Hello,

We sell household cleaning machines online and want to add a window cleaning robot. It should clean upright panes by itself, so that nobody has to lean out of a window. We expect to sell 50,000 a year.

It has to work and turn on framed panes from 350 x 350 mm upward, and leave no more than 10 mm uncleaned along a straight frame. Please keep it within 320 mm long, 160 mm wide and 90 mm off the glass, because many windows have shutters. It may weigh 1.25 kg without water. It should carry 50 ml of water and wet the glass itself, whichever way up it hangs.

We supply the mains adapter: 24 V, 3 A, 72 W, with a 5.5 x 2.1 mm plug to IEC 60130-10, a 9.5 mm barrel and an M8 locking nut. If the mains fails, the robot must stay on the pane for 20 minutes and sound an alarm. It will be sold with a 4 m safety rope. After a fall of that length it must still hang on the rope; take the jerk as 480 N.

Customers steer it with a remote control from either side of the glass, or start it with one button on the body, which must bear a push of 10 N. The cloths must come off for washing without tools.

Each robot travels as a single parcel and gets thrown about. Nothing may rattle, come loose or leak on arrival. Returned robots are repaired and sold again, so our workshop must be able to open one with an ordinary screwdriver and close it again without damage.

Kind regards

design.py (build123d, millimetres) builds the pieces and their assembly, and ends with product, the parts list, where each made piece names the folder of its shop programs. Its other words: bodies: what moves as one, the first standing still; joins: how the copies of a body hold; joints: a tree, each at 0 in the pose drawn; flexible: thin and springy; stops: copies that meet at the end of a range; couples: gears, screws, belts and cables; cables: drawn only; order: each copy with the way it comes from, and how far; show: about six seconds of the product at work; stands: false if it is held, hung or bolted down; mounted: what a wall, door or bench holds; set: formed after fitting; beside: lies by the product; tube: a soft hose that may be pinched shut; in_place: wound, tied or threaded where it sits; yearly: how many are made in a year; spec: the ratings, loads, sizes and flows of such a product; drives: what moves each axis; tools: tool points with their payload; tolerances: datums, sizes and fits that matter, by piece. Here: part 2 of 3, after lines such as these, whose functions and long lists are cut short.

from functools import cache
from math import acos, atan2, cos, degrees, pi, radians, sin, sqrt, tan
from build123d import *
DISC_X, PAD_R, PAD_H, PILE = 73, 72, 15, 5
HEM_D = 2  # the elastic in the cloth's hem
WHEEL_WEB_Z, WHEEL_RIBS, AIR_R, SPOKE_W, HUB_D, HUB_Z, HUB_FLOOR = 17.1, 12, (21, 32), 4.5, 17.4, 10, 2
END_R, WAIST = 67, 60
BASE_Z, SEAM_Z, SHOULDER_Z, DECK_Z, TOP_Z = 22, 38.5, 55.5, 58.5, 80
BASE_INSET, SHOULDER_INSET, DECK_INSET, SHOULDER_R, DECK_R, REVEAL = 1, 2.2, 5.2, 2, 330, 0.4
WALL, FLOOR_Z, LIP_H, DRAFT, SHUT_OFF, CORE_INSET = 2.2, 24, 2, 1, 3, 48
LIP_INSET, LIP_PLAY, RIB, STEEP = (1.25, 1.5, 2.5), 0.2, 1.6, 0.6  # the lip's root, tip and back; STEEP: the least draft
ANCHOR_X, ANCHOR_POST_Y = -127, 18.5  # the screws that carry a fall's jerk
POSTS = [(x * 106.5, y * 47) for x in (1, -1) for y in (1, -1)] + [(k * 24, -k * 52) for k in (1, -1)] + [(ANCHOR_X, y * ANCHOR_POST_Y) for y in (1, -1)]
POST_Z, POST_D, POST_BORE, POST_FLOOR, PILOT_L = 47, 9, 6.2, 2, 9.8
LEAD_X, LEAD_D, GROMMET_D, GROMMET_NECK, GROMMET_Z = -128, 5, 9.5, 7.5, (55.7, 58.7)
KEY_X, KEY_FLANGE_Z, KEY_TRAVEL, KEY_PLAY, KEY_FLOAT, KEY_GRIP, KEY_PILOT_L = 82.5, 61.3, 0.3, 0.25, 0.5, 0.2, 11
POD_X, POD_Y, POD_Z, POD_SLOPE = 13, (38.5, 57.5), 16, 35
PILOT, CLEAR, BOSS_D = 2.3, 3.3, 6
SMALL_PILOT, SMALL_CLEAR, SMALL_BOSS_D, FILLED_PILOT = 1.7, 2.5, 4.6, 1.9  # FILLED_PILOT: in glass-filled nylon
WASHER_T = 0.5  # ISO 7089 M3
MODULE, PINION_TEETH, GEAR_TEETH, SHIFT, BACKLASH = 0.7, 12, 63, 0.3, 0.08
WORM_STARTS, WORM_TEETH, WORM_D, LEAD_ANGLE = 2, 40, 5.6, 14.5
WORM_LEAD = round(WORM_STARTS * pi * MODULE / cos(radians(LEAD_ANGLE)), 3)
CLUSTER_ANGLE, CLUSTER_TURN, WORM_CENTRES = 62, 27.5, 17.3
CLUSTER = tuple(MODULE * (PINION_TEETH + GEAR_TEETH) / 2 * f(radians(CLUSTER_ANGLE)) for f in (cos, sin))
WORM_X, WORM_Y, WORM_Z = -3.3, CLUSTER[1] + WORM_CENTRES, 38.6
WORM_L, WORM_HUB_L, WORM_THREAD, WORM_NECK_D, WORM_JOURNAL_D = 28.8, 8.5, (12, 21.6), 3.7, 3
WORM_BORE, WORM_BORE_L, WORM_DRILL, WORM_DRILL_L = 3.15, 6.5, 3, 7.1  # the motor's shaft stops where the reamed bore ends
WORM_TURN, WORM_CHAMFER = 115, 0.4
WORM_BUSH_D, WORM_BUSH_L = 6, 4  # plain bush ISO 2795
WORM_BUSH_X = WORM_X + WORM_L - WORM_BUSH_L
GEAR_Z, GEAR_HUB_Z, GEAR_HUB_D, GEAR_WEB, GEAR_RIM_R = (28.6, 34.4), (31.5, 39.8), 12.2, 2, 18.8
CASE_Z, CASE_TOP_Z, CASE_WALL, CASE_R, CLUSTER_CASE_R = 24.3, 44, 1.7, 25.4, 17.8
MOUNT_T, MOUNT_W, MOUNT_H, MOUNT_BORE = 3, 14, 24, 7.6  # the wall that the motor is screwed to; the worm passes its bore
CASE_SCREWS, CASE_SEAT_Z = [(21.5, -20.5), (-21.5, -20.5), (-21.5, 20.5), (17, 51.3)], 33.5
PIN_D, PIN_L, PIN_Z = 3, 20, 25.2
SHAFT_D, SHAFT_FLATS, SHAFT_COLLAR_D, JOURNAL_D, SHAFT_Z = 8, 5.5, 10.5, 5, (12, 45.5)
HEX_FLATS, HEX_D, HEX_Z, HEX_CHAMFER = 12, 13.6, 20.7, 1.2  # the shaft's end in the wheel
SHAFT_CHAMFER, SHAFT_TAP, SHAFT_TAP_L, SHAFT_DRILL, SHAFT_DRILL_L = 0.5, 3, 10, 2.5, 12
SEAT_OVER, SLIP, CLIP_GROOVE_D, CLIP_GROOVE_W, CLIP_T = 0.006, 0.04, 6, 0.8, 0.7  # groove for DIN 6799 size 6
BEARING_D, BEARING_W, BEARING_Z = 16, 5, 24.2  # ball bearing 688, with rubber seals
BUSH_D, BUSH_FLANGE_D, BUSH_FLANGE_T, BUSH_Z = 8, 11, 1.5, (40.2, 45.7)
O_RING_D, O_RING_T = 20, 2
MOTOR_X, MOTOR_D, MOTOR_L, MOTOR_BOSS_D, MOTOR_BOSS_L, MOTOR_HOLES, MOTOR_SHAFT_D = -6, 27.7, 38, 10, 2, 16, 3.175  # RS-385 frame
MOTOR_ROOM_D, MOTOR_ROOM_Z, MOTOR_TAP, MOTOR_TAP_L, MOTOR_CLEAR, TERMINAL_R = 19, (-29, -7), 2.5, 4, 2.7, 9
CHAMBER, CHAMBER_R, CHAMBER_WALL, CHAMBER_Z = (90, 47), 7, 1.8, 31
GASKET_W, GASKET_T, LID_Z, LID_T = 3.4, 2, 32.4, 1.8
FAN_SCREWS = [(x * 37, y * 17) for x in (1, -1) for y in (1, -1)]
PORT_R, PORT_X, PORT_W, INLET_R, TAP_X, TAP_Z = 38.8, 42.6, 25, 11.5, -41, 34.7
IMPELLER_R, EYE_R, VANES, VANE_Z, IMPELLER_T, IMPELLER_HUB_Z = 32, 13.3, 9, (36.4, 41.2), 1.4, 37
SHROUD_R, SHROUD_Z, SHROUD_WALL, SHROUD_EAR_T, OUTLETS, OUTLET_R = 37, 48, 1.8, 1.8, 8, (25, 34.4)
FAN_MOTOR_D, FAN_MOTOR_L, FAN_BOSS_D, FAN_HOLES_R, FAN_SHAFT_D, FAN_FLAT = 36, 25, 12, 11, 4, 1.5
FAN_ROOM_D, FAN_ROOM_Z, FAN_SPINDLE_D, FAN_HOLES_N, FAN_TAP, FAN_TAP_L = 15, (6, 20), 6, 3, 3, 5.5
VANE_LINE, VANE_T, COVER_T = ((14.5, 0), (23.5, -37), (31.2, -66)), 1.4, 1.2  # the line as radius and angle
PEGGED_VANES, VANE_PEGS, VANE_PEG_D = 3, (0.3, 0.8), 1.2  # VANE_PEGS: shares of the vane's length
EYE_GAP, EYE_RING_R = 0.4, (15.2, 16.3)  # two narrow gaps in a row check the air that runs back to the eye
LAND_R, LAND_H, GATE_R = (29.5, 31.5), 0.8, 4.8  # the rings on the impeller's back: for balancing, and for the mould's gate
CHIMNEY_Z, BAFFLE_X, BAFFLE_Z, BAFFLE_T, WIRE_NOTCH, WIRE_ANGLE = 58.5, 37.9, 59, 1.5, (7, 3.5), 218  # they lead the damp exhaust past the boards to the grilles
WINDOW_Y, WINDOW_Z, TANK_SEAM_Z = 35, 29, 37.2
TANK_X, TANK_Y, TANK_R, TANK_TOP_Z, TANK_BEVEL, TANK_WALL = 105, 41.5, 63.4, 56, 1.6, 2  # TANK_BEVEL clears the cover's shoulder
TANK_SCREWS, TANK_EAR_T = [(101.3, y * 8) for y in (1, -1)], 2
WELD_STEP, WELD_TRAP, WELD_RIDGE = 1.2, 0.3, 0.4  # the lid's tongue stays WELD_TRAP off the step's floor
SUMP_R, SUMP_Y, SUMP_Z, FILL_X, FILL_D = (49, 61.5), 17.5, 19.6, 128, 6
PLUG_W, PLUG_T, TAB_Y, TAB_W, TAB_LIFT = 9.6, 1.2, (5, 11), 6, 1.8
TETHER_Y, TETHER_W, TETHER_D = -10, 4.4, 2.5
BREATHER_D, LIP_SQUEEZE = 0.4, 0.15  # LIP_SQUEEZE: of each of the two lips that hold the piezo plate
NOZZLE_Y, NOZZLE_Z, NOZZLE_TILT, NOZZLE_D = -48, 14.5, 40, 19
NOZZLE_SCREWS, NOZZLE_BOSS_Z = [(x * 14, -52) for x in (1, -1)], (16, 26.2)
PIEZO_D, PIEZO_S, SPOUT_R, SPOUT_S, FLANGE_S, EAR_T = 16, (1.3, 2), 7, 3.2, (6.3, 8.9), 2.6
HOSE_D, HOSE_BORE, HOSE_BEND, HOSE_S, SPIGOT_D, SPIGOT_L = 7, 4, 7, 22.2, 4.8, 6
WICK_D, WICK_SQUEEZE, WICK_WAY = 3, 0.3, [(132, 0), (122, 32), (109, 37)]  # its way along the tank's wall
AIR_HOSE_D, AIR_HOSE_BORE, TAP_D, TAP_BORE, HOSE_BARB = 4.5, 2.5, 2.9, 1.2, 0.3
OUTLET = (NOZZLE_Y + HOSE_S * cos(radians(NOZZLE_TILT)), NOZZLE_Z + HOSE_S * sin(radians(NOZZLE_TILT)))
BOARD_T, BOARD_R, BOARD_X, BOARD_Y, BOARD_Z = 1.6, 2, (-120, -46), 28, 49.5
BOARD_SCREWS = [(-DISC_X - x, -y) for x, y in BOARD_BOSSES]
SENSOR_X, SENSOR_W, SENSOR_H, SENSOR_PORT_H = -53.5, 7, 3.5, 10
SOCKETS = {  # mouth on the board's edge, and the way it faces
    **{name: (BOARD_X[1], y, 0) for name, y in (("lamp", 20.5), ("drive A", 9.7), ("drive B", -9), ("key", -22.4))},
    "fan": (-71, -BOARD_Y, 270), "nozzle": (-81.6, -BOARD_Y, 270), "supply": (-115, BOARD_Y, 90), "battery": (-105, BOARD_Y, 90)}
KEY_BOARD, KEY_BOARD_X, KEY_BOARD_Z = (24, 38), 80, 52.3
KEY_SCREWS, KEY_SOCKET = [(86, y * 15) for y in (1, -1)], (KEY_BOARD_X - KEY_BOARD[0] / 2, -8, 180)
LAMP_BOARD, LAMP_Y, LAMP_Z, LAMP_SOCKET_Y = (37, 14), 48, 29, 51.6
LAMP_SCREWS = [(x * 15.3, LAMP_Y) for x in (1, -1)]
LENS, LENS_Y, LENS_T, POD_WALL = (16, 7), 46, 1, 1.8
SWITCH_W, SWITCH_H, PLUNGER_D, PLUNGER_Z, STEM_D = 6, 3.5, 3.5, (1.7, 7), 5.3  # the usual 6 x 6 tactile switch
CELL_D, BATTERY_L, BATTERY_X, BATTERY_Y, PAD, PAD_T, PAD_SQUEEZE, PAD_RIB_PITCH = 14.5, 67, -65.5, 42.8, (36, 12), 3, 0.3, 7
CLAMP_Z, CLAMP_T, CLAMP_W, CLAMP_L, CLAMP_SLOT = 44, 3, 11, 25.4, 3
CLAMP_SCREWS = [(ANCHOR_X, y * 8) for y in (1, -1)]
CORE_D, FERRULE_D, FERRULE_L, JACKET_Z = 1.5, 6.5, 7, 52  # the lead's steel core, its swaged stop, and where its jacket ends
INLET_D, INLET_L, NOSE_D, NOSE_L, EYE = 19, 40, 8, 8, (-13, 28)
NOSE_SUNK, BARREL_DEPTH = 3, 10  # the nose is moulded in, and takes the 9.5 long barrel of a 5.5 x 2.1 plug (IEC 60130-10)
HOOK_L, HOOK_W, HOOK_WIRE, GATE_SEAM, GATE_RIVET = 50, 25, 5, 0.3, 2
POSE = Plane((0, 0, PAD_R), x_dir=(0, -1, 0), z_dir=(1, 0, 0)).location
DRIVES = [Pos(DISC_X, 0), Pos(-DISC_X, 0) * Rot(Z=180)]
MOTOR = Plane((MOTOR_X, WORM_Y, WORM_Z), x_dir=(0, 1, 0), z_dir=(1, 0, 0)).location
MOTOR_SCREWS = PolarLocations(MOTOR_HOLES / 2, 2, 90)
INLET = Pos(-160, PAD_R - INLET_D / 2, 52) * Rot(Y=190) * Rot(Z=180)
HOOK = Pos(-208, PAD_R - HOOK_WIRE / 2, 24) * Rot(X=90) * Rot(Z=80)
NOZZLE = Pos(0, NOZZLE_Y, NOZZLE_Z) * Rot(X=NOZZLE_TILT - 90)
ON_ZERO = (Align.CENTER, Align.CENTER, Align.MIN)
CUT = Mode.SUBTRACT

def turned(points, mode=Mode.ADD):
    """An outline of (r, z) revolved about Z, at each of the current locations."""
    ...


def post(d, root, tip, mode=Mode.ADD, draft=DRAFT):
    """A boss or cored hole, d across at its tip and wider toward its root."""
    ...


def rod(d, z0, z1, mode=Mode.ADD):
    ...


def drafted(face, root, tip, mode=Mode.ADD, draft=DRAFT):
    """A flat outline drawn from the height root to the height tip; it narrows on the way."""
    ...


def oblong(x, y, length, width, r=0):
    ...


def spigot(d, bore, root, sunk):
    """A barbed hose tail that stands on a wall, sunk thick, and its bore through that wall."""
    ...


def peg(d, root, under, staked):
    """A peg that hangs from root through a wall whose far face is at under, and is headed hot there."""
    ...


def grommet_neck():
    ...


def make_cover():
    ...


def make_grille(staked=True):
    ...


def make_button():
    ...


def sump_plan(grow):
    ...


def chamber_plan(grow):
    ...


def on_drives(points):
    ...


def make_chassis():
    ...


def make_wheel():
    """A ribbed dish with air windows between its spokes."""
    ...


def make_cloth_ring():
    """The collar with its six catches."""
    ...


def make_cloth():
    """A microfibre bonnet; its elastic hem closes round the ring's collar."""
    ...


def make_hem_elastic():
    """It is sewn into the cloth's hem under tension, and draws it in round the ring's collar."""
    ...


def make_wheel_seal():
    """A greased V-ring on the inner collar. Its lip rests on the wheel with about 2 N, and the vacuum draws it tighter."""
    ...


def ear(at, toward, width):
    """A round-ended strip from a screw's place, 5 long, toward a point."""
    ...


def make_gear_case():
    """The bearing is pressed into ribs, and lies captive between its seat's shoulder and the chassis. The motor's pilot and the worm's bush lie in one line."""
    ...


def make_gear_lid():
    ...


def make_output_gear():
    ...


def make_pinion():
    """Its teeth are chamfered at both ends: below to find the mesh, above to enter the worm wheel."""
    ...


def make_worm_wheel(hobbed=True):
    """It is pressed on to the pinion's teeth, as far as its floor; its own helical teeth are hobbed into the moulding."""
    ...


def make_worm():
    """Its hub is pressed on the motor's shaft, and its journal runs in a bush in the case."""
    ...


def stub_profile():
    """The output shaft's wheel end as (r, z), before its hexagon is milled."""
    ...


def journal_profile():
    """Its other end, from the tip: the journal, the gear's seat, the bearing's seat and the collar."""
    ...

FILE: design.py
def make_output_shaft():
    groove, tapped, drilled = BEARING_Z + BEARING_W, SHAFT_Z[0] + SHAFT_TAP_L, SHAFT_Z[0] + SHAFT_DRILL_L
    with BuildPart() as p:
        turned([(0, SHAFT_Z[0]), *stub_profile(), *reversed(journal_profile()), (0, SHAFT_Z[1])])
        turned([(CLIP_GROOVE_D / 2, groove), (SHAFT_D, groove), (SHAFT_D, groove + CLIP_GROOVE_W), (CLIP_GROOVE_D / 2, groove + CLIP_GROOVE_W)], CUT)
        with PolarLocations(HEX_FLATS / 2 + 2, 6, 30):
            drafted(oblong(0, 0, 4, 10), SHAFT_Z[0], HEX_Z, CUT, 0)
        with PolarLocations(SHAFT_FLATS / 2 + 2, 2, 90):
            drafted(oblong(0, 0, 4, 10), *GEAR_HUB_Z, CUT, 0)
        turned([(0, SHAFT_Z[0]), (SHAFT_TAP / 2, SHAFT_Z[0]), (SHAFT_TAP / 2, tapped), (SHAFT_DRILL / 2, tapped), (SHAFT_DRILL / 2, drilled), (0, drilled + 0.3 * SHAFT_DRILL)], CUT)
    return p.part


def make_bush():
    length = BUSH_Z[1] - BUSH_Z[0]
    with BuildPart() as p:
        turned([(JOURNAL_D / 2 + 0.3, 0), (BUSH_FLANGE_D / 2, 0), (BUSH_FLANGE_D / 2, BUSH_FLANGE_T), (BUSH_D / 2, BUSH_FLANGE_T), (BUSH_D / 2, length), (JOURNAL_D / 2, length), (JOURNAL_D / 2, 0.3)])
    return p.part


def make_drive_motor():
    with BuildPart() as p:
        rod(MOTOR_D, -MOTOR_L, 0)
        fillet(p.edges().filter_by(GeomType.CIRCLE), 0.8)
        rod(MOTOR_BOSS_D, -MOTOR_L - 2.5, MOTOR_BOSS_L)
        rod(MOTOR_ROOM_D, *MOTOR_ROOM_Z, CUT)
        rod(MOTOR_SHAFT_D + 0.06, -MOTOR_L - 2.5, MOTOR_BOSS_L, CUT)
        with MOTOR_SCREWS:
            rod(MOTOR_TAP, -MOTOR_TAP_L, 0, CUT)
        with PolarLocations(TERMINAL_R, 2):
            drafted(oblong(0, 0, 0.5, 2.8), -MOTOR_L, -MOTOR_L - 4, draft=0)  # terminals
    return p.part


def make_drive_rotor():
    with BuildPart() as p:
        rod(MOTOR_SHAFT_D, -MOTOR_L - 3, WORM_X - MOTOR_X + WORM_BORE_L)
        rod(MOTOR_ROOM_D - 0.8, MOTOR_ROOM_Z[0] + 0.1, MOTOR_ROOM_Z[1] - 0.1)
    return p.part


# The fan
def make_chamber_gasket():
    with BuildPart() as p:
        drafted(chamber_plan(GASKET_W / 2 - CHAMBER_WALL / 2), 0, GASKET_T, draft=0)
        drafted(chamber_plan(-GASKET_W / 2 - CHAMBER_WALL / 2), 0, GASKET_T, CUT, 0)
    return p.part


def make_chamber_lid():
    top, pilot = LID_Z + LID_T, SHROUD_R - SHROUD_WALL - 0.1
    with BuildSketch() as s:
        add(chamber_plan(GASKET_W / 2 - CHAMBER_WALL / 2))
        Circle(SHROUD_R)
        with Locations(*FAN_SCREWS):
            Circle(CLEAR / 2, mode=CUT)
    with BuildPart() as p:
        drafted(s.face(), LID_Z, top, draft=0)
        turned([(pilot - 1.3, top), (pilot, top), (pilot, top + 0.8), (pilot - 0.3, top + 1.2), (pilot - 1.2, top + 1.2)])
        post(2 * (EYE_R - EYE_GAP), top, VANE_Z[0] - 0.2)
        with Locations((0, 0, top)):
            add(make_ring(2 * EYE_RING_R[0], 2 * EYE_RING_R[1], VANE_Z[0] - COVER_T - EYE_GAP - top))
        turned([(0, LID_Z), (INLET_R + 1, LID_Z), (INLET_R, LID_Z + 1), (INLET_R, VANE_Z[0]), (0, VANE_Z[0])], CUT)
        with Locations((TAP_X, 0)):  # pressure tap
            post(AIR_HOSE_D, top, TAP_Z)
            spigot(TAP_D, TAP_BORE, TAP_Z, TAP_Z - LID_Z)
    return p.part


def make_fan_shroud():
    foot, inner, roof = LID_Z + LID_T, SHROUD_R - SHROUD_WALL, SHROUD_Z - SHROUD_WALL
    with BuildSketch() as outlet:
        Circle(OUTLET_R[1])
        Circle(OUTLET_R[0], mode=CUT)
        Polygon((0, 0), (50, -12), (50, 12), align=None, mode=Mode.INTERSECT)
        fillet(outlet.vertices(), 1.5)
    with BuildPart() as p:
        for at in FAN_SCREWS:
            drafted(ear(at, (0, 0), BOSS_D + 1.5), foot, foot + SHROUD_EAR_T, draft=0)
        post(2 * SHROUD_R - 0.5, foot, SHROUD_Z)
        post(2 * inner - 0.4, foot, roof, CUT)
        turned([(inner - 0.3, SHROUD_Z), (SHROUD_R - 0.25, SHROUD_Z), (SHROUD_R - 0.4, CHIMNEY_Z), (inner - 0.15, CHIMNEY_Z)])  # chimney
        with PolarLocations(inner, 1, WIRE_ANGLE):
            drafted(oblong(0, 0, 6, WIRE_NOTCH[0]), CHIMNEY_Z, CHIMNEY_Z - WIRE_NOTCH[1], CUT, SHUT_OFF)
        with PolarLocations(0, OUTLETS):
            drafted(outlet.face(), roof, SHROUD_Z, CUT, 0)
        with PolarLocations(inner - 0.5, OUTLETS, 180 / OUTLETS):  # guide vanes
            drafted(Rot(Z=45) * oblong(0, 0, 3.8, 1.4), roof, VANE_Z[0], draft=STEEP)
        rod(FAN_BOSS_D + 0.1, roof, SHROUD_Z, CUT)
        with PolarLocations(FAN_HOLES_R, FAN_HOLES_N):
            rod(FAN_TAP + 0.4, roof, SHROUD_Z, CUT)
        with Locations(*FAN_SCREWS):
            rod(CLEAR, foot, foot + SHROUD_EAR_T, CUT)
    return p.part


def vane_line():
    """A backward-curved vane, from the eye to the rim."""
    return Edge.make_three_point_arc(*[(r * cos(radians(a)), r * sin(radians(a))) for r, a in VANE_LINE])


def fan_flat(play):
    with BuildSketch() as s:
        Circle(FAN_SHAFT_D / 2 + play)
        with Locations((FAN_FLAT + play + 2, 0)):
            Rectangle(4, 6, mode=CUT)
    return s.face()


def make_impeller(staked=True):
    """The finished fan is balanced on its own bearings, by nicking the land on the impeller's back through an outlet of the shroud."""
    top = VANE_Z[1] + IMPELLER_T
    with BuildSketch() as vane:
        SlotArc(vane_line(), VANE_T)
    with BuildPart() as p:
        turned([(0, IMPELLER_HUB_Z), (3.7, IMPELLER_HUB_Z), (4.2, VANE_Z[1] - 1), (6, VANE_Z[1]), (IMPELLER_R, VANE_Z[1]), (IMPELLER_R, top), (LAND_R[1], top), (LAND_R[1] - 0.2, top + LAND_H),
                (LAND_R[0] + 0.2, top + LAND_H), (LAND_R[0], top), (GATE_R + 1.4, top), (GATE_R + 1.2, top + LAND_H), (GATE_R - 1.2, top + LAND_H), (GATE_R - 1.4, top), (0, top)])
        with PolarLocations(0, VANES):
            drafted(vane.face(), VANE_Z[1], VANE_Z[0], draft=STEEP)
        with PolarLocations(0, PEGGED_VANES), Locations(*(vane_line() @ k for k in VANE_PEGS)):
            peg(VANE_PEG_D, VANE_Z[0], VANE_Z[0] - COVER_T, staked)
        drafted(fan_flat(0.01), IMPELLER_HUB_Z, top, CUT, 0)
    return p.part


def make_impeller_cover():
    with BuildPart() as p:
        turned([(EYE_R, VANE_Z[0] - COVER_T - 0.5), (EYE_R + 1.1, VANE_Z[0] - COVER_T - 0.5), (EYE_R + 1.6, VANE_Z[0] - COVER_T), (IMPELLER_R, VANE_Z[0] - COVER_T), (IMPELLER_R, VANE_Z[0]), (EYE_R, VANE_Z[0])])
        with PolarLocations(0, PEGGED_VANES), Locations(*(vane_line() @ k for k in VANE_PEGS)):
            rod(VANE_PEG_D + 0.1, VANE_Z[0] - COVER_T, VANE_Z[0], CUT)
    return p.part


def make_fan_motor():
    with BuildPart() as p:
        rod(FAN_MOTOR_D, 0, FAN_MOTOR_L)
        fillet(p.edges().filter_by(GeomType.CIRCLE).sort_by(Axis.Z)[-1], 1.5)
        rod(FAN_BOSS_D, -1.5, FAN_MOTOR_L + 1)
        rod(FAN_ROOM_D, *FAN_ROOM_Z, CUT)
        rod(FAN_SPINDLE_D + 0.06, -1.5, FAN_MOTOR_L, CUT)
        with PolarLocations(FAN_HOLES_R, FAN_HOLES_N):
            rod(FAN_TAP, 0, FAN_TAP_L, CUT)
    return p.part


def make_fan_rotor():
    hub = IMPELLER_HUB_Z - SHROUD_Z
    with BuildPart() as p:
        rod(FAN_ROOM_D - 0.8, FAN_ROOM_Z[0] + 0.1, FAN_ROOM_Z[1] - 0.1)
        rod(FAN_SPINDLE_D, VANE_Z[1] + IMPELLER_T - SHROUD_Z, FAN_MOTOR_L - 0.5)
        drafted(fan_flat(0), hub + 0.3, 0, draft=0)
        rod(FAN_TAP, hub - FAN_TAP_L, 0)
    return p.part


# Tank and spray
def tank_plan(inset):
    with BuildSketch() as s:
        with Locations((DISC_X, 0)):
            Circle(TANK_R - inset)
        with Locations((TANK_X + inset + 20, 0)):
            Rectangle(40, 2 * (TANK_Y - inset), mode=Mode.INTERSECT)
        fillet(s.vertices(), 4 - inset)
    return s.face()


def window_bay(inset, low, high):
    """The part of the tank that shows in the chassis's end wall, flush with it."""
    r = lambda z: END_R - inset - BASE_INSET * (SEAM_Z - z) / (SEAM_Z - BASE_Z)
    with BuildPart() as p:
        with Locations((DISC_X, 0)):
            turned([(0, low), (r(low), low), (r(high), high), (0, high)])
        drafted(oblong(DISC_X + END_R - 5, 0, 32, 2 * (WINDOW_Y - inset + 0.1)), SEAM_Z, low, Mode.INTERSECT, SHUT_OFF)
    return p.part


def outlet_pad(proud):
    """The strip of wall above the outlet, which leans back where the rest leans out."""
    low, high = (oblong(TANK_X + (0.8 - out) / 2, OUTLET[0], out + 0.8, width) for out, width in ((proud + 0.3, SPIGOT_D + 2), (proud, SPIGOT_D + 3)))
    with BuildPart() as p:
        loft([Pos(Z=OUTLET[1]) * low, Pos(Z=TANK_SEAM_Z) * high], ruled=True)
    return p.part


def make_tank():
    with BuildPart() as p:
        for at in TANK_SCREWS:
            drafted(ear(at, (at[0] + 1, at[1]), BOSS_D + 1), TANK_SEAM_Z - TANK_EAR_T, TANK_SEAM_Z, draft=0)
        drafted(tank_plan(0), TANK_SEAM_Z, FLOOR_Z)
        add(window_bay(0, WINDOW_Z + 0.2, TANK_SEAM_Z))
        loft([Pos(Z=FLOOR_Z) * sump_plan(0), Pos(Z=SUMP_Z) * sump_plan(-0.1)], ruled=True)
        add(outlet_pad(0.2))
        drafted(tank_plan(TANK_WALL), TANK_SEAM_Z, FLOOR_Z + TANK_WALL, CUT)
        add(window_bay(TANK_WALL, WINDOW_Z + 0.2 + TANK_WALL, TANK_SEAM_Z), mode=CUT)
        drafted(tank_plan(TANK_WALL / 2), TANK_SEAM_Z - WELD_STEP, TANK_SEAM_Z, CUT, 0)  # weld step
        loft([Pos(Z=FLOOR_Z + TANK_WALL) * sump_plan(-TANK_WALL), Pos(Z=SUMP_Z + TANK_WALL) * sump_plan(-TANK_WALL - 0.1)], ruled=True, mode=CUT)
        with Locations(Plane((TANK_X - 0.5, *OUTLET), z_dir=(-1, 0, 0))):
            spigot(SPIGOT_D, WICK_D, 0, TANK_WALL + 1)
        with Locations((FILL_X, 0)):
            rod(FILL_D, SUMP_Z, SUMP_Z + TANK_WALL, CUT)
        with Locations((FILL_X, TETHER_Y)):
            rod(TETHER_D, SUMP_Z, SUMP_Z + TANK_WALL, CUT)
        with Locations(*TANK_SCREWS):
            rod(CLEAR, TANK_SEAM_Z - TANK_EAR_T, TANK_SEAM_Z, CUT)
    return p.part


def weld_line(inset):
    """The outline of the tank's rim with its window, drawn in by inset."""
    with BuildPart() as p:
        drafted(tank_plan(inset), TANK_SEAM_Z, TANK_SEAM_Z - 1, draft=0)
        add(window_bay(inset, TANK_SEAM_Z - 1, TANK_SEAM_Z))
    return Pos(Z=-TANK_SEAM_Z) * p.faces().sort_by(Axis.Z)[-1]


def make_tank_lid():
    """It is moulded with a sharp ridge all round, which melts into the tank's rim under the ultrasonic horn."""
    tongue = TANK_SEAM_Z - WELD_STEP + WELD_TRAP
    with BuildPart() as p:
        drafted(tank_plan(0), TANK_SEAM_Z, TANK_TOP_Z, draft=4)
        chamfer(p.faces().sort_by(Axis.Z)[-1].edges(), TANK_BEVEL)
        add(window_bay(0, TANK_SEAM_Z, SEAM_Z))
        drafted(weld_line(0.25), TANK_SEAM_Z, TANK_SEAM_Z - WELD_RIDGE, draft=30)
        drafted(weld_line(0.5), TANK_SEAM_Z - WELD_RIDGE, TANK_SEAM_Z, CUT, 30)
        drafted(tank_plan(TANK_WALL / 2 + 0.05), tongue, TANK_SEAM_Z, draft=0)
        drafted(tank_plan(TANK_WALL + 0.05), tongue, TANK_TOP_Z - TANK_WALL, CUT, 3.5)
    return p.part


def tab_section(under):
    """The pull tab from the side, from its top face down by under; its end stands off the tank."""
    with BuildSketch(Plane.YZ) as s:
        Polygon((0, 0), (TAB_Y[0], 0), (TAB_Y[1], -TAB_LIFT), (TAB_Y[1], -TAB_LIFT - under), (TAB_Y[0], -under), (0, -under), align=None)
    return s.sketch


def make_fill_plug():
    """A stud on a strap stays in the tank, so that the plug isn't lost and its tab can't turn into the wheel."""
    r, stud = FILL_D / 2, TETHER_D / 2
    with BuildPart() as p:
        extrude(tab_section(PLUG_T), amount=TAB_W / 2, both=True)
        drafted(oblong(0, TAB_Y[1] / 2, TAB_W, TAB_Y[1], 2), 0, -TAB_LIFT - PLUG_T, Mode.INTERSECT, 0)
        rod(PLUG_W, -PLUG_T, 0)
        turned([(0, 0), (r + 0.25, 0), (r + 0.25, TANK_WALL), (r + 0.6, TANK_WALL + 0.4), (r - 0.4, TANK_WALL + 2), (r - 1.4, TANK_WALL + 2), (r - 1.6, 0.3), (0, 0.3)])
        drafted(oblong(0, (TETHER_Y - TETHER_W / 2) / 2, TETHER_W, TETHER_W / 2 - TETHER_Y, TETHER_W / 2 - 0.1), -PLUG_T, 0, draft=0)
        with Locations((0, TETHER_Y)):
            turned([(0, 0), (stud + 0.15, 0), (stud + 0.15, TANK_WALL), (stud + 0.6, TANK_WALL), (stud + 0.6, TANK_WALL + 0.4), (stud - 0.5, TANK_WALL + 2), (0, TANK_WALL + 2)])
        rod(BREATHER_D, -PLUG_T, 0.3, CUT)  # lets air in as the water goes; its meniscus holds back 70 mm of water
    return p.part


def make_nozzle_holder():
    """About the spray's axis, which points to -Z."""
    top, back, width = NOZZLE_BOSS_Z[1] + EAR_T, FLANGE_S[1], 2 * NOZZLE_SCREWS[0][0] + 8
    with BuildPart() as p:
        with Locations(NOZZLE.inverse()):
            drafted(oblong(0, NOZZLE_SCREWS[0][1] + 1.7, width + 1, 12), NOZZLE_BOSS_Z[1], top, draft=0)
        drafted(oblong(0, 0, width, 40), back + 1, -1, Mode.INTERSECT)
        rod(NOZZLE_D - 0.4, *FLANGE_S)
        drafted(oblong(0, -5.25, NOZZLE_D - 1, 10.5), *FLANGE_S, draft=0)
        split(bisect_by=Plane.XY.offset(back), keep=Keep.BOTTOM)
        turned([(0, SPOUT_S), (SPOUT_R - 0.4, SPOUT_S), (SPOUT_R + 0.3, SPOUT_S + 1), (SPOUT_R, SPOUT_S + 1.3), (SPOUT_R, FLANGE_S[0]), (0, FLANGE_S[0])])  # beaded spout
        post(2 * SPOUT_R - 3.2, SPOUT_S, FLANGE_S[0], CUT)
        spigot(SPIGOT_D, WICK_D, back, back - FLANGE_S[0])
        drafted(oblong(-SPOUT_R - 2, 0, 4, 2.6), *FLANGE_S, CUT, 0)  # notch for the wires
        with Locations(NOZZLE.inverse()):  # screw slots, open to the plate's ends
            for x, y in NOZZLE_SCREWS:
                drafted(ear((x, y), (2 * x, y), CLEAR), NOZZLE_BOSS_Z[1], top, CUT, 0)
    return p.part


def make_nozzle_ring():
    r, groove = NOZZLE_D / 2, PIEZO_D / 2
    with BuildPart() as p:
        turned([(4.4, 0), (r - 0.5, 0), (r, 0.5), (r, FLANGE_S[0]), (SPOUT_R - 0.35, FLANGE_S[0]), (SPOUT_R - 0.35, SPOUT_S), (5, SPOUT_S), (5, PIEZO_S[1] - LIP_SQUEEZE), (groove, PIEZO_S[1] - LIP_SQUEEZE),
                (groove, PIEZO_S[0] + LIP_SQUEEZE), (3.8, PIEZO_S[0] + LIP_SQUEEZE), (3.8, 0.8)])
        drafted(oblong(-SPOUT_R - 1.1, 0, 1.3, 2.6), PIEZO_S[1] - LIP_SQUEEZE, FLANGE_S[0], CUT, 0)  # way for the wires
    return p.part


def make_piezo_plate():
    with BuildPart() as p:
        rod(PIEZO_D, *PIEZO_S)
        turned([(0, PIEZO_S[0] - 0.5), (1.2, PIEZO_S[0] - 0.4), (2.2, PIEZO_S[0]), (0, PIEZO_S[0])])
        rod(0.6, 0, PIEZO_S[1], CUT)
    return p.part


def hose(path, d, bore):
    with BuildPart() as p:
        with BuildSketch(Plane(path @ 0, z_dir=path % 0)):
            Circle(d / 2)
            Circle(bore / 2, mode=CUT)
        sweep(path=path)
    return p.part


def make_water_hose():
    with BuildLine() as path:
        FilletPolyline((NOZZLE * Pos(Z=FLANGE_S[1] + 0.3)).position, (0, *OUTLET), (TANK_X - 0.8, *OUTLET), radius=HOSE_BEND)
    return hose(path.wire(), HOSE_D, HOSE_BORE)


def make_wick():
    """It lies along the tank's wall, and draws the water through the hose to the back of the mesh, whichever way up the robot hangs."""
    y, z = OUTLET
    with BuildPart() as p:
        with BuildLine() as path:
            FilletPolyline((NOZZLE * Pos(Z=PIEZO_S[1] - WICK_SQUEEZE)).position, (0, y, z), (WICK_WAY[1][0], y, z), *((*at, z) for at in WICK_WAY), radius=HOSE_BEND)
        with BuildSketch(Plane(path.wire() @ 0, z_dir=path.wire() % 0)):
            Circle(WICK_D / 2)
        sweep(path=path.wire())
    return p.part


def make_pressure_hose():
    top = BOARD_Z + BOARD_T + SENSOR_PORT_H + 0.5
    with BuildLine() as path:
        Line((TAP_X, 0, TAP_Z + 0.2), (TAP_X, 0, top))
        ThreePointArc((TAP_X, 0, top), ((TAP_X + SENSOR_X) / 2, 0, top + (TAP_X - SENSOR_X) / 2), (SENSOR_X, 0, top))
        Line((SENSOR_X, 0, top), (SENSOR_X, 0, top - 6))
    return hose(path.wire(), AIR_HOSE_D, AIR_HOSE_BORE)


# Electrics
def board(x, y, length, width, holes):
    with BuildPart() as p:
        drafted(oblong(x, y, length, width, BOARD_R), 0, BOARD_T, draft=0)
        with Locations(*holes):
            rod(SMALL_CLEAR, 0, BOARD_T, CUT)
    return p.part


def make_main_board():
    return board(sum(BOARD_X) / 2, 0, BOARD_X[1] - BOARD_X[0], 2 * BOARD_Y, BOARD_SCREWS)


def make_button_board():
    return board(KEY_BOARD_X, 0, *KEY_BOARD, KEY_SCREWS)


def make_lamp_board():
    return board(0, 0, *LAMP_BOARD, [(x, 0) for x, _ in LAMP_SCREWS])


def make_lamp_window():
    with BuildPart() as p:
        drafted(oblong(0, 0, *LENS, 1.5), 0, LENS_T, draft=0)
    return p.part


def make_pressure_sensor():
    with BuildPart() as p:
        Box(SENSOR_W, SENSOR_W, SENSOR_H, align=ON_ZERO)
        rod(3, 0, SENSOR_PORT_H)
        rod(1, SENSOR_H, SENSOR_PORT_H, CUT)
    return p.part


def make_switch():
    with BuildPart() as p:
        Box(SWITCH_W, SWITCH_W, SWITCH_H, align=ON_ZERO)
        rod(PLUNGER_D + 1.1, PLUNGER_Z[0] - KEY_TRAVEL, SWITCH_H - 0.7, CUT)
        rod(PLUNGER_D + 0.1, PLUNGER_Z[0], SWITCH_H, CUT)
    return p.part


def make_switch_plunger():
    with BuildPart() as p:
        rod(PLUNGER_D, *PLUNGER_Z)
        rod(PLUNGER_D + 0.9, PLUNGER_Z[0], SWITCH_H - 0.7)
    return p.part


def make_battery():
    with BuildPart() as p:
        with BuildSketch(Plane.YZ):
            RectangleRounded(2 * CELL_D, 2 * CELL_D, CELL_D / 2)
        extrude(amount=BATTERY_L / 2, both=True)
    return p.part


def make_battery_pad():
    with BuildPart() as p:
        drafted(oblong(0, 0, *PAD, 1), 0, PAD_T, draft=0)
    return p.part


def make_lead_clamp():
    """The lead's steel core lies in the slot, and its stop bears on the plate from below."""
    with BuildPart() as p:
        with BuildSketch():
            RectangleRounded(CLAMP_W, CLAMP_L, 3)
            with Locations(*[(0, y) for _, y in CLAMP_SCREWS]):
                Circle(CLEAR / 2, mode=CUT)
            SlotCenterPoint((-CLAMP_W / 2, 0), (LEAD_X - ANCHOR_X - (CLAMP_SLOT - CORE_D) / 2, 0), CLAMP_SLOT, mode=CUT)
        extrude(amount=CLAMP_T)
    return p.part


def make_grommet():
    """The strain relief that is moulded on the lead; it snaps into the cover from outside."""
    low, high = GROMMET_Z
    r, bore = GROMMET_D / 2, LEAD_D / 2
    with BuildPart() as p:
        turned([(bore, low - 1.6), (GROMMET_NECK / 2, low - 1.6), (r - 0.3, low), (GROMMET_NECK / 2, low), (GROMMET_NECK / 2, high), (r, high), (r, high + 2.2), (r - 1, high + 3.8), (bore + 0.6, high + 3.8), (bore, high + 1)])
        drafted(grommet_neck(), low, high, draft=0)
        rod(LEAD_D, low, high, CUT)
    return p.part


def make_power_socket():
    """The moulded end of the lead, with the eye for the safety rope."""
    r = INLET_D / 2
    with BuildPart() as p:
        turned([(0, 0), (4, 0), (r, 8), (r, INLET_L - 1), (r - 1, INLET_L), (0, INLET_L)])
        rod(NOSE_D, INLET_L - NOSE_SUNK, INLET_L, CUT)
        with BuildSketch(Plane.XZ):
            with Locations(EYE):
                RectangleRounded(16, 16, 6)
                Circle(3, mode=CUT)
        extrude(amount=2.5, both=True)
    return p.part


def make_socket_nose():
    """A 5.5 x 2.1 barrel socket with an M8 x 0.75 thread for the plug's locking nut."""
    floor = INLET_L + NOSE_L - BARREL_DEPTH
    with BuildPart() as p:
        rod(NOSE_D, INLET_L - NOSE_SUNK, INLET_L + NOSE_L)
        turned([(1, floor), (2.8, floor), (2.8, INLET_L + NOSE_L), (0, INLET_L + NOSE_L), (0, INLET_L + NOSE_L - 1), (1, INLET_L + NOSE_L - 1.5)], CUT)
    return p.part

def make_carabiner():
    small, large = 6, (HOOK_W - HOOK_WIRE) / 2
    span = HOOK_L - HOOK_WIRE - small - large
    c = (large - small) / span
    s = sqrt(1 - c * c)
    with BuildPart() as p:
        with BuildLine() as path:
            ThreePointArc((-small * c, small * s), (-small, 0), (-small * c, -small * s))
            Line((-small * c, -small * s), (span - large * c, -large * s))
            ThreePointArc((span - large * c, -large * s), (span + large, 0), (span - large * c, large * s))
            Line((span - large * c, large * s), (-small * c, small * s))
        with BuildSketch(Plane(path.wire() @ 0, z_dir=path.wire() % 0)):
            Circle(HOOK_WIRE / 2)
        sweep(path=path.wire())
        turned([(3, -1.5), (4.4, -1.5), (4.4, 1.5), (3, 1.5)])  # rope eyelet
        gate = Plane((-small * c, small * s, 0), x_dir=(0, 0, 1), z_dir=(s, c, 0)).location
        with Locations(gate * Pos(Z=5), gate * Pos(Z=span * s - 3)):
            add(make_ring(HOOK_WIRE - 2 * GATE_SEAM, HOOK_WIRE + 1, GATE_SEAM), mode=CUT)
        with Locations(gate * Pos(Z=7.5) * Rot(Y=90)):
            rod(GATE_RIVET, -HOOK_WIRE / 2, HOOK_WIRE / 2 + 0.3)
    return p.part


# Standard parts
def make_screw(d, length, head_d, head_h, point=0):
    with BuildPart() as p:
        turned([(0, -length), (0.3 if point else d / 2 - 0.3, -length), (d / 2, (point or 0.3) - length), (d / 2, 0), (head_d / 2, 0), (head_d / 2, head_h / 2), (head_d / 3.3, head_h), (0, head_h)])
        with Locations((0, 0, head_h)), PolarLocations(0, 2, angular_range=180):
            Box(head_d / 2, d / 4, head_h, mode=CUT)
    return p.part


def make_ring(bore, outside, width):
    with BuildPart() as p:
        rod(outside, 0, width)
        rod(bore, 0, width, CUT)
    return p.part


def make_e_clip():
    with BuildPart() as p:
        add(make_ring(CLIP_GROOVE_D, 12, CLIP_T))
        with Locations((5, 0)):
            Box(10, 5.2, 2, mode=CUT)
    return p.part


def make_lock_nut():
    with BuildPart() as p:
        with BuildSketch():
            RegularPolygon(2.75, 6, major_radius=False)
        extrude(amount=2.4)
        rod(5.2, 0, 4)
        rod(3, 0, 4, CUT)
    return p.part


def make_pin():
    with BuildPart() as p:
        rod(PIN_D, 0, PIN_L)
        chamfer(p.edges().filter_by(GeomType.CIRCLE), 0.4)
    return p.part


def make_o_ring():
    with BuildPart() as p:
        Torus((O_RING_D + O_RING_T) / 2, O_RING_T / 2)
    return p.part


if __name__ == "__main__":
    over = Rot(X=180)
    drives = [POSE * drive for drive in DRIVES]
    motors, clusters = [drive * MOTOR for drive in drives], [drive * Pos(*CLUSTER) * Rot(Z=CLUSTER_TURN) for drive in drives]
    grille, seal, wheel, ring, cloth, elastic = make_grille(), make_wheel_seal(), make_wheel(), make_cloth_ring(), make_cloth(), make_hem_elastic()
    case, lid, gear, pinion, worm_wheel, worm = make_gear_case(), make_gear_lid(), make_output_gear(), make_pinion(), make_worm_wheel(), make_worm()
    shaft, bush, motor, rotor = make_output_shaft(), make_bush(), make_drive_motor(), make_drive_rotor()
    inner, outer, worm_bush = make_ring(SHAFT_D, 10.6, BEARING_W), make_ring(10.7, BEARING_D, BEARING_W), make_ring(WORM_JOURNAL_D, WORM_BUSH_D, WORM_BUSH_L)
    clip, pin, o_ring, washer = make_e_clip(), make_pin(), make_o_ring(), make_ring(3.2, 7, WASHER_T)
    screw, long_screw, small_screw = make_screw(2.9, 9.5, 5.5, 2.4, 2.3), make_screw(2.9, 19, 5.5, 2.4, 2.3), make_screw(2.2, 6.5, 4.2, 1.8, 1.8)
    wheel_screw, fan_screw, motor_screw = make_screw(3, 10, 5.6, 2.4), make_screw(3, 6, 5.6, 2.4), make_screw(2.5, 6, 5, 2.1)
    switch = POSE * Pos(KEY_X, 0, KEY_BOARD_Z + BOARD_T)
    assembly = Compound(children=[
        POSE * make_chassis(),  # Chassis-1
        POSE * make_cover(),  # Cover-1
        *[POSE * Rot(Z=turn) * grille for turn in (0, 180)],  # Grille
        POSE * make_button(),  # Button-1
        *[at * seal for at in drives],  # Wheel seal
        *[at * wheel for at in drives],  # Wheel
        *[at * ring for at in drives],  # Cloth ring
        *[at * cloth for at in drives],  # Cloth
        *[at * Pos(Z=PAD_H - PILE + HEM_D / 2) * elastic for at in drives],  # Hem elastic
        *[at * Pos(Z=HUB_Z - WASHER_T) * washer for at in drives],  # Washer
        *[at * Pos(Z=HUB_Z - WASHER_T) * over * wheel_screw for at in drives],  # Wheel screw
        *[at * case for at in drives],  # Gear case
        *[at * lid for at in drives],  # Gear lid
        *[at * gear for at in drives],  # Output gear
        *[at * shaft for at in drives],  # Output shaft
        *[at * Pos(Z=BEARING_Z) * inner for at in drives],  # Bearing inner ring
        *[at * Pos(Z=BEARING_Z) * outer for at in drives],  # Bearing outer ring
        *[at * Pos(Z=BEARING_Z + BEARING_W) * clip for at in drives],  # Shaft clip
        *[at * Pos(Z=BUSH_Z[0]) * bush for at in drives],  # Bush
        *[at * Pos(Z=FLOOR_Z + 0.375 * O_RING_T) * o_ring for at in drives],  # Case O-ring
        *[at * Pos(*CLUSTER, PIN_Z) * pin for at in drives],  # Cluster pin
        *[at * pinion for at in clusters],  # Pinion
        *[at * worm_wheel for at in clusters],  # Worm wheel
        *[at * Pos(Z=WORM_X - MOTOR_X) * Rot(Z=WORM_TURN) * worm for at in motors],  # Worm
        *[at * motor for at in motors],  # Drive motor
        *[at * rotor for at in motors],  # Drive rotor
        *[at * Pos(Z=WORM_BUSH_X - MOTOR_X) * worm_bush for at in motors],  # Worm bush
        *[at * hole * Pos(Z=MOUNT_T) * motor_screw for at in motors for hole in MOTOR_SCREWS],  # Motor screw
        *[POSE * at * Pos(Z=CASE_TOP_Z + CASE_WALL) * long_screw for at in on_drives(CASE_SCREWS)],  # Case screw
        POSE * Pos(Z=LID_Z - GASKET_T) * make_chamber_gasket(),  # Chamber gasket-1
        POSE * make_chamber_lid(),  # Chamber lid-1
        POSE * make_fan_shroud(),  # Fan shroud-1
        POSE * make_impeller(),  # Impeller-1
        POSE * make_impeller_cover(),  # Impeller cover-1
        POSE * Pos(Z=SHROUD_Z) * make_fan_motor(),  # Fan motor-1
        POSE * Pos(Z=SHROUD_Z) * make_fan_rotor(),  # Fan rotor-1
        POSE * Pos(Z=IMPELLER_HUB_Z - WASHER_T) * washer,  # Washer-3
        POSE * Pos(Z=IMPELLER_HUB_Z - WASHER_T) * over * make_lock_nut(),  # Impeller nut-1
        *[POSE * at * Pos(Z=SHROUD_Z - SHROUD_WALL) * over * fan_screw for at in PolarLocations(FAN_HOLES_R, FAN_HOLES_N)],  # Fan motor screw
        *[POSE * Pos(*at, LID_Z + LID_T + SHROUD_EAR_T) * screw for at in FAN_SCREWS],  # Shroud screw
        POSE * make_tank(),  # Tank-1
        POSE * make_tank_lid(),  # Tank lid-1
        POSE * Pos(FILL_X, 0, SUMP_Z) * make_fill_plug(),  # Fill plug-1
        *[POSE * Pos(*at, TANK_SEAM_Z) * screw for at in TANK_SCREWS],  # Tank screw
        POSE * NOZZLE * make_nozzle_holder(),  # Nozzle holder-1
        POSE * NOZZLE * make_nozzle_ring(),  # Nozzle ring-1
        POSE * NOZZLE * make_piezo_plate(),  # Piezo plate-1
        *[POSE * Pos(*at, NOZZLE_BOSS_Z[1] + EAR_T) * screw for at in NOZZLE_SCREWS],  # Nozzle screw
        POSE * make_water_hose(),  # Water hose-1
        POSE * make_wick(),  # Wick-1
        POSE * make_pressure_hose(),  # Pressure hose-1
        POSE * Pos(Z=BOARD_Z) * make_main_board(),  # Main board-1
        POSE * Pos(SENSOR_X, 0, BOARD_Z + BOARD_T) * make_pressure_sensor(),  # Pressure sensor-1
        POSE * Pos(Z=KEY_BOARD_Z) * make_button_board(),  # Button board-1
        switch * make_switch(),  # Switch-1
        switch * make_switch_plunger(),  # Switch plunger-1
        POSE * Pos(0, LAMP_Y, LAMP_Z + BOARD_T) * over * make_lamp_board(),  # Lamp board-1
        POSE * Pos(0, LENS_Y, POD_Z + POD_WALL) * make_lamp_window(),  # Lamp window-1
        *[POSE * Pos(*at, BOARD_Z + BOARD_T) * small_screw for at in BOARD_SCREWS],  # Board screw
        *[POSE * Pos(*at, LAMP_Z + BOARD_T) * small_screw for at in LAMP_SCREWS],  # Board screw
        *[POSE * Pos(*at, KEY_BOARD_Z) * over * small_screw for at in KEY_SCREWS],  # Board screw
        POSE * Pos(BATTERY_X, BATTERY_Y, FLOOR_Z + CELL_D) * make_battery(),  # Battery-1
        POSE * Pos(BATTERY_X, BATTERY_Y, FLOOR_Z + 2 * CELL_D) * make_battery_pad(),  # Battery pad-1
        POSE * Pos(ANCHOR_X, 0, CLAMP_Z) * make_lead_clamp(),  # Lead clamp-1
        *[POSE * Pos(*at, CLAMP_Z) * over * screw for at in CLAMP_SCREWS],  # Clamp screw
        POSE * Pos(LEAD_X, 0, CLAMP_Z - FERRULE_L) * make_ring(CORE_D, FERRULE_D, FERRULE_L),  # Lead ferrule-1
        POSE * Pos(LEAD_X, 0) * make_grommet(),  # Grommet-1
        *[POSE * Pos(*at, POST_Z - POST_FLOOR) * over * screw for at in POSTS],  # Cover screw
        POSE * INLET * make_power_socket(),  # Power socket-1
        POSE * INLET * make_socket_nose(),  # Socket nose-1
        POSE * HOOK * make_carabiner(),  # Carabiner-1
    ])


def place(*point):
    """A point in the robot's axes, as it lies on the pane."""
    return [round(v, 3) for v in (POSE * Pos(*point)).position]


def way(*vector):
    return [round(a - b, 3) for a, b in zip(place(*vector), place(0, 0, 0))]


def cable(d, colour, *points):
    """A cable in the body through points; the first two and the last two give its ends' directions."""
    points = [Vector(p) for p in points]
    legs = [(b - a).normalized() for a, b in zip(points, points[1:])]
    ways = [legs[0], *((a + b).normalized() for a, b in zip(legs[1:-2], legs[2:-1])), legs[-1]]
    return {"d": d, "finish": f"{colour} rubber", "through": [["body", place(*p), way(*w)] for p, w in zip([points[0], *points[2:-2], points[-1]], ways)]}


def loom(d, colours, first, last, *points, twist=0):
    """Wires side by side along points; the step from one to the next changes from first to last toward the end. With a half twist they pass above each other, twist apart."""
    colours = colours.split()
    shares = [min(max((k - 1) / (len(points) - 3), 0), 1) ** 2 for k in range(len(points))]
    steps = [Vector(first) + (Vector(last) - Vector(first)) * share + Vector(0, 0, twist * sin(pi * share)) for share in shares]
    return [cable(d, colour, *(Vector(p) + step * (k - (len(colours) - 1) / 2) for p, step in zip(points, steps))) for k, colour in enumerate(colours)]


def socket(name, out, across=0, up=2.8):
    """A point in front of a socket on the main board."""
    x, y, facing = SOCKETS[name]
    return (Pos(x, y, BOARD_Z + BOARD_T) * Rot(Z=facing) * Pos(out, across, up)).position


def on(frame, *point):
    return (frame * Pos(*point)).position


def motor_wires(k):
    """From a drive motor's two terminals to the main board."""
    end = lambda x: [on(DRIVES[k] * MOTOR, x, 0, -MOTOR_L - 3), on(DRIVES[k] * MOTOR, x, 1, -MOTOR_L - 3.2)]
    routes = ([[(23, 34, 46), (8, 39, 50), (-12, 37.5, 50), (-29, 27, 50.5), (-38, 13.5, 53)], [(22, 48, 46), (8, 41, 50), (-12.5, 39.5, 50), (-30.5, 28.5, 50.5), (-39.5, 15, 53)]],
              [[(-26.5, -30.5, 46), (-32.5, -23, 49.5), (-38, -13, 53)], [(-25.5, -45, 47), (-27, -35, 50), (-34, -24.5, 49.5), (-39.5, -14.5, 53)]])[k]
    name = ("drive A", "drive B")[k]
    return [cable(1.3, colour, *end(x), *route, socket(name, 1, across), socket(name, -1, across)) for colour, x, route, across in zip(("red", "black"), (-TERMINAL_R, TERMINAL_R), routes, ((-1, 1), (1, -1))[k])]


def put(names, towards=(0, 0, 1), travel=40):
    return {"put": names.split(", "), "from": way(*towards), "travel": travel}


def copies(name, count, first=1):
    return ", ".join(f"{name}-{k}" for k in range(first, first + count))


def drive_steps(k):
    """The building of drive k, 1 or 2."""
    along, back = ((1, 0, 0), (-1, 0, 0)) if k == 1 else ((-1, 0, 0), (1, 0, 0))
    return [
        {"group": f"spindle {k}", "steps": [put(f"Output shaft-{k}"), put(f"Bearing inner ring-{k}, Bearing outer ring-{k}", travel=25), put(f"Shaft clip-{k}", back, 12)]},
        {"group": f"cluster {k}", "steps": [put(f"Pinion-{k}"), put(f"Worm wheel-{k}", travel=10)]},
        {"group": f"motor {k}", "steps": [put(f"Drive motor-{k}, Drive rotor-{k}"), put(f"Worm-{k}", along, 15)]},
        {"group": f"lid {k}", "steps": [put(f"Gear lid-{k}"), put(f"Bush-{k}", DOWN, 10)]},
        {"group": f"drive {k}", "steps": [put(f"Gear case-{k}"), put(f"Worm bush-{k}", back, 35), put(f"@spindle {k}", DOWN), put(f"Cluster pin-{k}"), put(f"Output gear-{k}"), put(f"@cluster {k}", travel=25),
                                          {**put(f"@motor {k}", back, 35), "lead": WORM_LEAD, "at": place(*on(DRIVES[k - 1] * MOTOR, 0, 0, 0))},  # the worm screws itself into its wheel
                                          put(copies("Motor screw", 2, 2 * k - 1), along, 40), put(f"@lid {k}", travel=15), put(f"Case O-ring-{k}", DOWN, 20)]},
        put(f"@drive {k}", travel=45), put(copies("Case screw", 4, 4 * k - 3))]


def moulded(folder, material, finish):
    return {"folder": folder, "material": material, "finish": finish}


DOWN, SPRAY = (0, 0, -1), (0, -cos(radians(NOZZLE_TILT)), -sin(radians(NOZZLE_TILT)))
WHITE, GREY, DARK, BLACK, BLUE = "#f1f1f4 plastic", "#606565 plastic", "#4d5355 plastic", "#1b1c1e plastic", "#16314a plastic"
DRIVE_MOTOR = "brushed DC motor RS-385, 24 V 14 W 6700 rpm, 3.175 shaft, with ball bearings and suppression capacitors"  # the balls take the worm's thrust of 18 N
FAN_MOTOR = "brushless DC motor 3625, 11 to 26 V 28 W 24000 rpm, with speed-regulating driver, speed output and two ball bearings"  # wound for the battery: it keeps its speed down to 11 V
SWITCH = "tactile switch 6 x 6 x 7, 3.5 N, sprung"
SOCKET = "moulded DC socket 5.5 x 2.1, 24 V 5 A, with M8 locking thread and rope eye"
SIDES = ((1, "A"), (2, "B"))

product = {
    "name": "Twin-disc window cleaning robot",
    "yearly": 50000,
    "pieces": {
        "Chassis": moulded("chassis", "ABS", GREY),
        "Cover": moulded("cover", "ABS", WHITE),
        "Grille": {**moulded("grille", "ABS", DARK), "set": True},
        "Button": moulded("button", "ABS", "#6f7577 plastic"),
        "Wheel": moulded("wheel", "ABS", BLACK),
        "Cloth ring": moulded("cloth_ring", "ABS", BLACK),
        "Cloth": {"folder": "cloth", "material": "fabric", "finish": "#a3a19e fabric"},
        "Wheel seal": moulded("wheel_seal", "rubber EPDM", "black rubber"),
        "Gear case": moulded("gear_case", "PA6-GF30", BLACK),
        "Gear lid": moulded("gear_lid", "PA6-GF30", BLACK),
        "Output gear": {"folder": "output_gear", "material": "sintered steel", "finish": "steel"},
        "Pinion": {"folder": "pinion", "material": "sintered steel", "finish": "steel"},
        "Worm wheel": moulded("worm_wheel", "acetal (POM)", "white plastic"),
        "Worm": {"folder": "worm", "material": "free-cutting steel 11SMnPb30", "finish": "steel"},
        "Output shaft": {"folder": "output_shaft", "material": "stainless steel 303", "finish": "stainless steel",
                         "threads": [{"male": False, "d": SHAFT_TAP, "pitch": 0.5, "from": [0, 0, SHAFT_Z[0]], "to": [0, 0, SHAFT_Z[0] + SHAFT_TAP_L]}]},
        "Bush": {"folder": "bush", "material": "sintered bronze", "finish": "bronze"},
        "Chamber gasket": {"folder": "chamber_gasket", "material": "foam", "finish": "black foam"},
        "Chamber lid": moulded("chamber_lid", "ABS", BLACK),
        "Fan shroud": moulded("fan_shroud", "ABS", BLACK),
        "Impeller": {**moulded("impeller", "PA6-GF30", "#c9c6bb plastic"), "set": True},
        "Impeller cover": moulded("impeller_cover", "PA6-GF30", "#c9c6bb plastic"),
        "Tank": moulded("tank", "copolyester", BLUE),
        "Tank lid": moulded("tank_lid", "copolyester", "#5f92b8 plastic"),
        "Fill plug": moulded("fill_plug", "silicone", "black rubber"),
        "Nozzle holder": moulded("nozzle_holder", "ABS", GREY),
        "Nozzle ring": moulded("nozzle_ring", "silicone", "#777c7b rubber"),
        "Lead clamp": {"folder": "lead_clamp", "material": "mild steel S235", "finish": "zinc steel"},
        "Lamp window": {"folder": "lamp_window", "material": "PC", "finish": "clear"},
        "Battery pad": {"folder": "battery_pad", "material": "foam", "finish": "black foam"},
        "Main board": {"folder": "main_board", "material": "FR4", "finish": "green plastic"},
        "Button board": {"folder": "button_board", "material": "FR4", "finish": "green plastic"},
        "Lamp board": {"folder": "lamp_board", "material": "FR4", "finish": "green plastic"},
        "Drive motor": {"bought": DRIVE_MOTOR, "finish": "zinc steel", "material": "steel", "grams": 50,
                        "threads": [{"male": False, "d": MOTOR_TAP, "pitch": 0.45, "from": [0, y * MOTOR_HOLES / 2, 0], "to": [0, y * MOTOR_HOLES / 2, -MOTOR_TAP_L]} for y in (1, -1)]},
        "Drive rotor": {"bought": DRIVE_MOTOR, "finish": "steel", "material": "steel", "grams": 22},
        "Fan motor": {"bought": FAN_MOTOR, "finish": "zinc steel", "material": "steel", "grams": 75,
                      "threads": [{"male": False, "d": FAN_TAP, "pitch": 0.5, "from": list(at.position), "to": list(at.position + (0, 0, FAN_TAP_L))} for at in PolarLocations(FAN_HOLES_R, FAN_HOLES_N)]},
        "Fan rotor": {"bought": FAN_MOTOR, "finish": "steel", "material": "steel", "grams": 20,
                      "threads": [{"male": True, "d": FAN_TAP, "pitch": 0.5, "from": [0, 0, IMPELLER_HUB_Z - SHROUD_Z + 0.3], "to": [0, 0, IMPELLER_HUB_Z - SHROUD_Z - FAN_TAP_L]}]},
        "Battery": {"bought": "lithium-ion battery pack 4S 14650, 14.8 V 1.1 Ah 3 A, with protection board and thermistor", "finish": "#2a63b8 plastic", "material": "PVC", "grams": 130},
        "Piezo plate": {"bought": "ultrasonic mesh atomiser 16 mm, 110 kHz 70 V 1.5 W", "finish": "stainless steel", "material": "stainless steel", "grams": 1},
        "Pressure sensor": {"bought": "gauge pressure sensor XGZP6859D, -5 to +5 kPa, 3.3 V", "finish": "black plastic", "material": "PPS", "grams": 0.5},
        "Switch": {"bought": SWITCH, "finish": "black plastic", "material": "PA6", "grams": 0.3},
        "Switch plunger": {"bought": SWITCH, "finish": "black plastic", "material": "PA6", "grams": 0.1},
        "Water hose": {"bought": "silicone hose 4 x 7", "finish": "white rubber", "material": "silicone", "grams": 3.5, "flexible": True, "tube": HOSE_D},
        "Wick": {"bought": "polyester fibre wick 3 mm", "finish": "white fabric", "material": "felt", "grams": 0.4},
        "Hem elastic": {"bought": "round elastic cord 2 mm", "finish": "#a3a19e fabric", "material": "rubber", "grams": 0.8},
        "Worm bush": {"bought": "oil-filled sintered bronze bush ISO 2795 3 x 6 x 4", "finish": "bronze", "material": "sintered bronze", "grams": 0.6},
        "Pressure hose": {"bought": "silicone hose 2.5 x 4.5", "finish": "white rubber", "material": "silicone", "grams": 0.7, "flexible": True, "tube": AIR_HOSE_D},
        "Grommet": {"bought": "rubber strain relief grommet, moulded on the 5 mm lead, for a 7.5 mm square hole", "finish": "black rubber", "material": "rubber", "grams": 0.4},
        "Lead ferrule": {"bought": "copper swage stop 6.5 x 7 for 1.5 mm wire rope, holds 1.2 kN", "finish": "copper", "material": "copper", "grams": 1.9},
        "Power socket": {"bought": SOCKET, "finish": "black rubber", "material": "PVC", "grams": 14},
        "Socket nose": {"bought": SOCKET, "finish": "nickel", "material": "brass", "grams": 2},
        "Carabiner": {"bought": "snap hook with eyelet DIN 5299 A 5 x 50", "finish": "zinc steel", "material": "steel", "grams": 17},
        "Bearing inner ring": {"bought": "BEARING 688"},
        "Bearing outer ring": {"bought": "BEARING 688"},
        "Shaft clip": {"bought": "DIN6799 6"},
        "Cluster pin": {"bought": "ISO2338 3x20"},  # bought hardened and ground (ISO 8734), as the oil-filled pinion runs on it
        "Case O-ring": {"bought": "ORING 20x2"},
        "Washer": {"bought": "ISO7089 M3"},
        "Impeller nut": {"bought": "ISO10511 M3"},
        "Wheel screw": {"bought": "ISO7045 M3x10"},
        "Fan motor screw": {"bought": "ISO7045 M3x6"},
        "Motor screw": {"bought": "ISO7045 M2.5x6"},
        "Case screw": {"bought": "TAPPING 2.9x19"},
        "Board screw": {"bought": "TAPPING 2.2x6.5"},
        **{f"{name} screw": {"bought": "TAPPING 2.9x9.5"} for name in ("Shroud", "Tank", "Nozzle", "Clamp", "Cover")},
    },
    "bodies": {
        "body": [],
        **{f"disc {side}": [f"{name}-{k}" for name in ("Wheel", "Cloth ring", "Cloth", "Hem elastic", "Washer", "Wheel screw", "Output shaft", "Output gear", "Bearing inner ring", "Shaft clip")] for k, side in SIDES},
        **{f"cluster {side}": [f"Pinion-{k}", f"Worm wheel-{k}"] for k, side in SIDES},
        **{f"worm {side}": [f"Worm-{k}", f"Drive rotor-{k}"] for k, side in SIDES},
        "fan": ["Fan rotor-1", "Impeller-1", "Impeller cover-1", "Washer-3", "Impeller nut-1"],
        "button": ["Button-1", "Switch plunger-1"],
    },
    "joins": [  # "glue" on a screw is a dry locking patch on its thread, which doesn't craze ABS
        *[[f"{a}-{k}", f"{b}-{k}", how] for k in (1, 2) for a, b, how in (
            ("Cloth ring", "Wheel", "snap"), ("Bearing inner ring", "Output shaft", "press"), ("Bearing outer ring", "Gear case", "press"), ("Shaft clip", "Output shaft", "snap"),
            ("Wheel screw", "Output shaft", "glue"), ("Bush", "Gear lid", "press"), ("Worm", "Drive rotor", "press"), ("Worm bush", "Gear case", "press"), ("Worm wheel", "Pinion", "press"),
            ("Hem elastic", "Cloth", "sew"))],
        *[[f"Wheel seal-{k}", "Chassis-1", "glue"] for k in (1, 2)],
        *[[f"Motor screw-{k}", f"Drive motor-{(k + 1) // 2}", "glue"] for k in (1, 2, 3, 4)],
        *[[f"Fan motor screw-{k}", "Fan motor-1", "glue"] for k in (1, 2, 3)],
        *[[f"Grille-{k}", "Cover-1", "stake"] for k in (1, 2)],
        ["Impeller-1", "Impeller cover-1", "stake"], ["Tank lid-1", "Tank-1", "weld"],
        ["Button-1", "Switch plunger-1", "press"],  # the stem's two jaws spring on to the plunger
        ["Fill plug-1", "Tank-1", "press"], ["Nozzle ring-1", "Nozzle holder-1", "press"],
        ["Water hose-1", "Tank-1", "press"], ["Water hose-1", "Nozzle holder-1", "press"], ["Pressure hose-1", "Chamber lid-1", "press"], ["Pressure hose-1", "Pressure sensor-1", "press"],
        ["Chamber gasket-1", "Chamber lid-1", "glue"], ["Battery pad-1", "Battery-1", "glue"], ["Lamp window-1", "Chassis-1", "glue"], ["Grommet-1", "Cover-1", "snap"],
        ["Pressure sensor-1", "Main board-1", "solder"], ["Switch-1", "Button board-1", "solder"],
    ],
    "joints": [
        *[joint for (k, side), drive in zip(SIDES, DRIVES) for joint in (
            {"name": f"disc {side}", "type": "hinge", "on": "body", "moves": f"disc {side}", "at": place(*(drive * Pos(Z=BEARING_Z)).position), "axis": way(0, 0, 1)},
            {"name": f"cluster {side}", "type": "hinge", "on": "body", "moves": f"cluster {side}", "at": place(*(drive * Pos(*CLUSTER, WORM_Z)).position), "axis": way(0, 0, 1)},
            {"name": f"worm {side}", "type": "hinge", "on": "body", "moves": f"worm {side}", "at": place(*(drive * MOTOR).position), "axis": way(1 if k == 1 else -1, 0, 0)})],
        {"name": "fan", "type": "hinge", "on": "body", "moves": "fan", "at": place(0, 0, SHROUD_Z), "axis": way(0, 0, 1)},
        {"name": "button", "type": "slide", "on": "body", "moves": "button", "at": place(KEY_X, 0, KEY_FLANGE_Z), "axis": way(*DOWN), "range": [0, KEY_TRAVEL]},
    ],
    "stops": [{"joint": "button", "at": end, "between": ["Switch plunger-1", "Switch-1"]} for end in (0, KEY_TRAVEL)],
    "couples": [couple for k, side in SIDES for couple in (
        {"follows": f"cluster {side}", "drive": f"disc {side}", "ratio": -GEAR_TEETH / PINION_TEETH, "between": [f"Pinion-{k}", f"Output gear-{k}"]},
        {"follows": f"worm {side}", "drive": f"cluster {side}", "ratio": WORM_TEETH / WORM_STARTS, "between": [f"Worm-{k}", f"Worm wheel-{k}"]})],
    "drives": [
        *[{"joint": f"disc {side}", "by": [f"Drive motor-{k}", f"Drive rotor-{k}"], "rated": 1.3, "peak": 2.0, "speed": 380} for k, side in SIDES],  # 20 mN m at 105 to 1, 65% efficient
        {"joint": "fan", "by": ["Fan motor-1", "Fan rotor-1"], "rated": 0.009, "peak": 0.011, "speed": 144000},
    ],
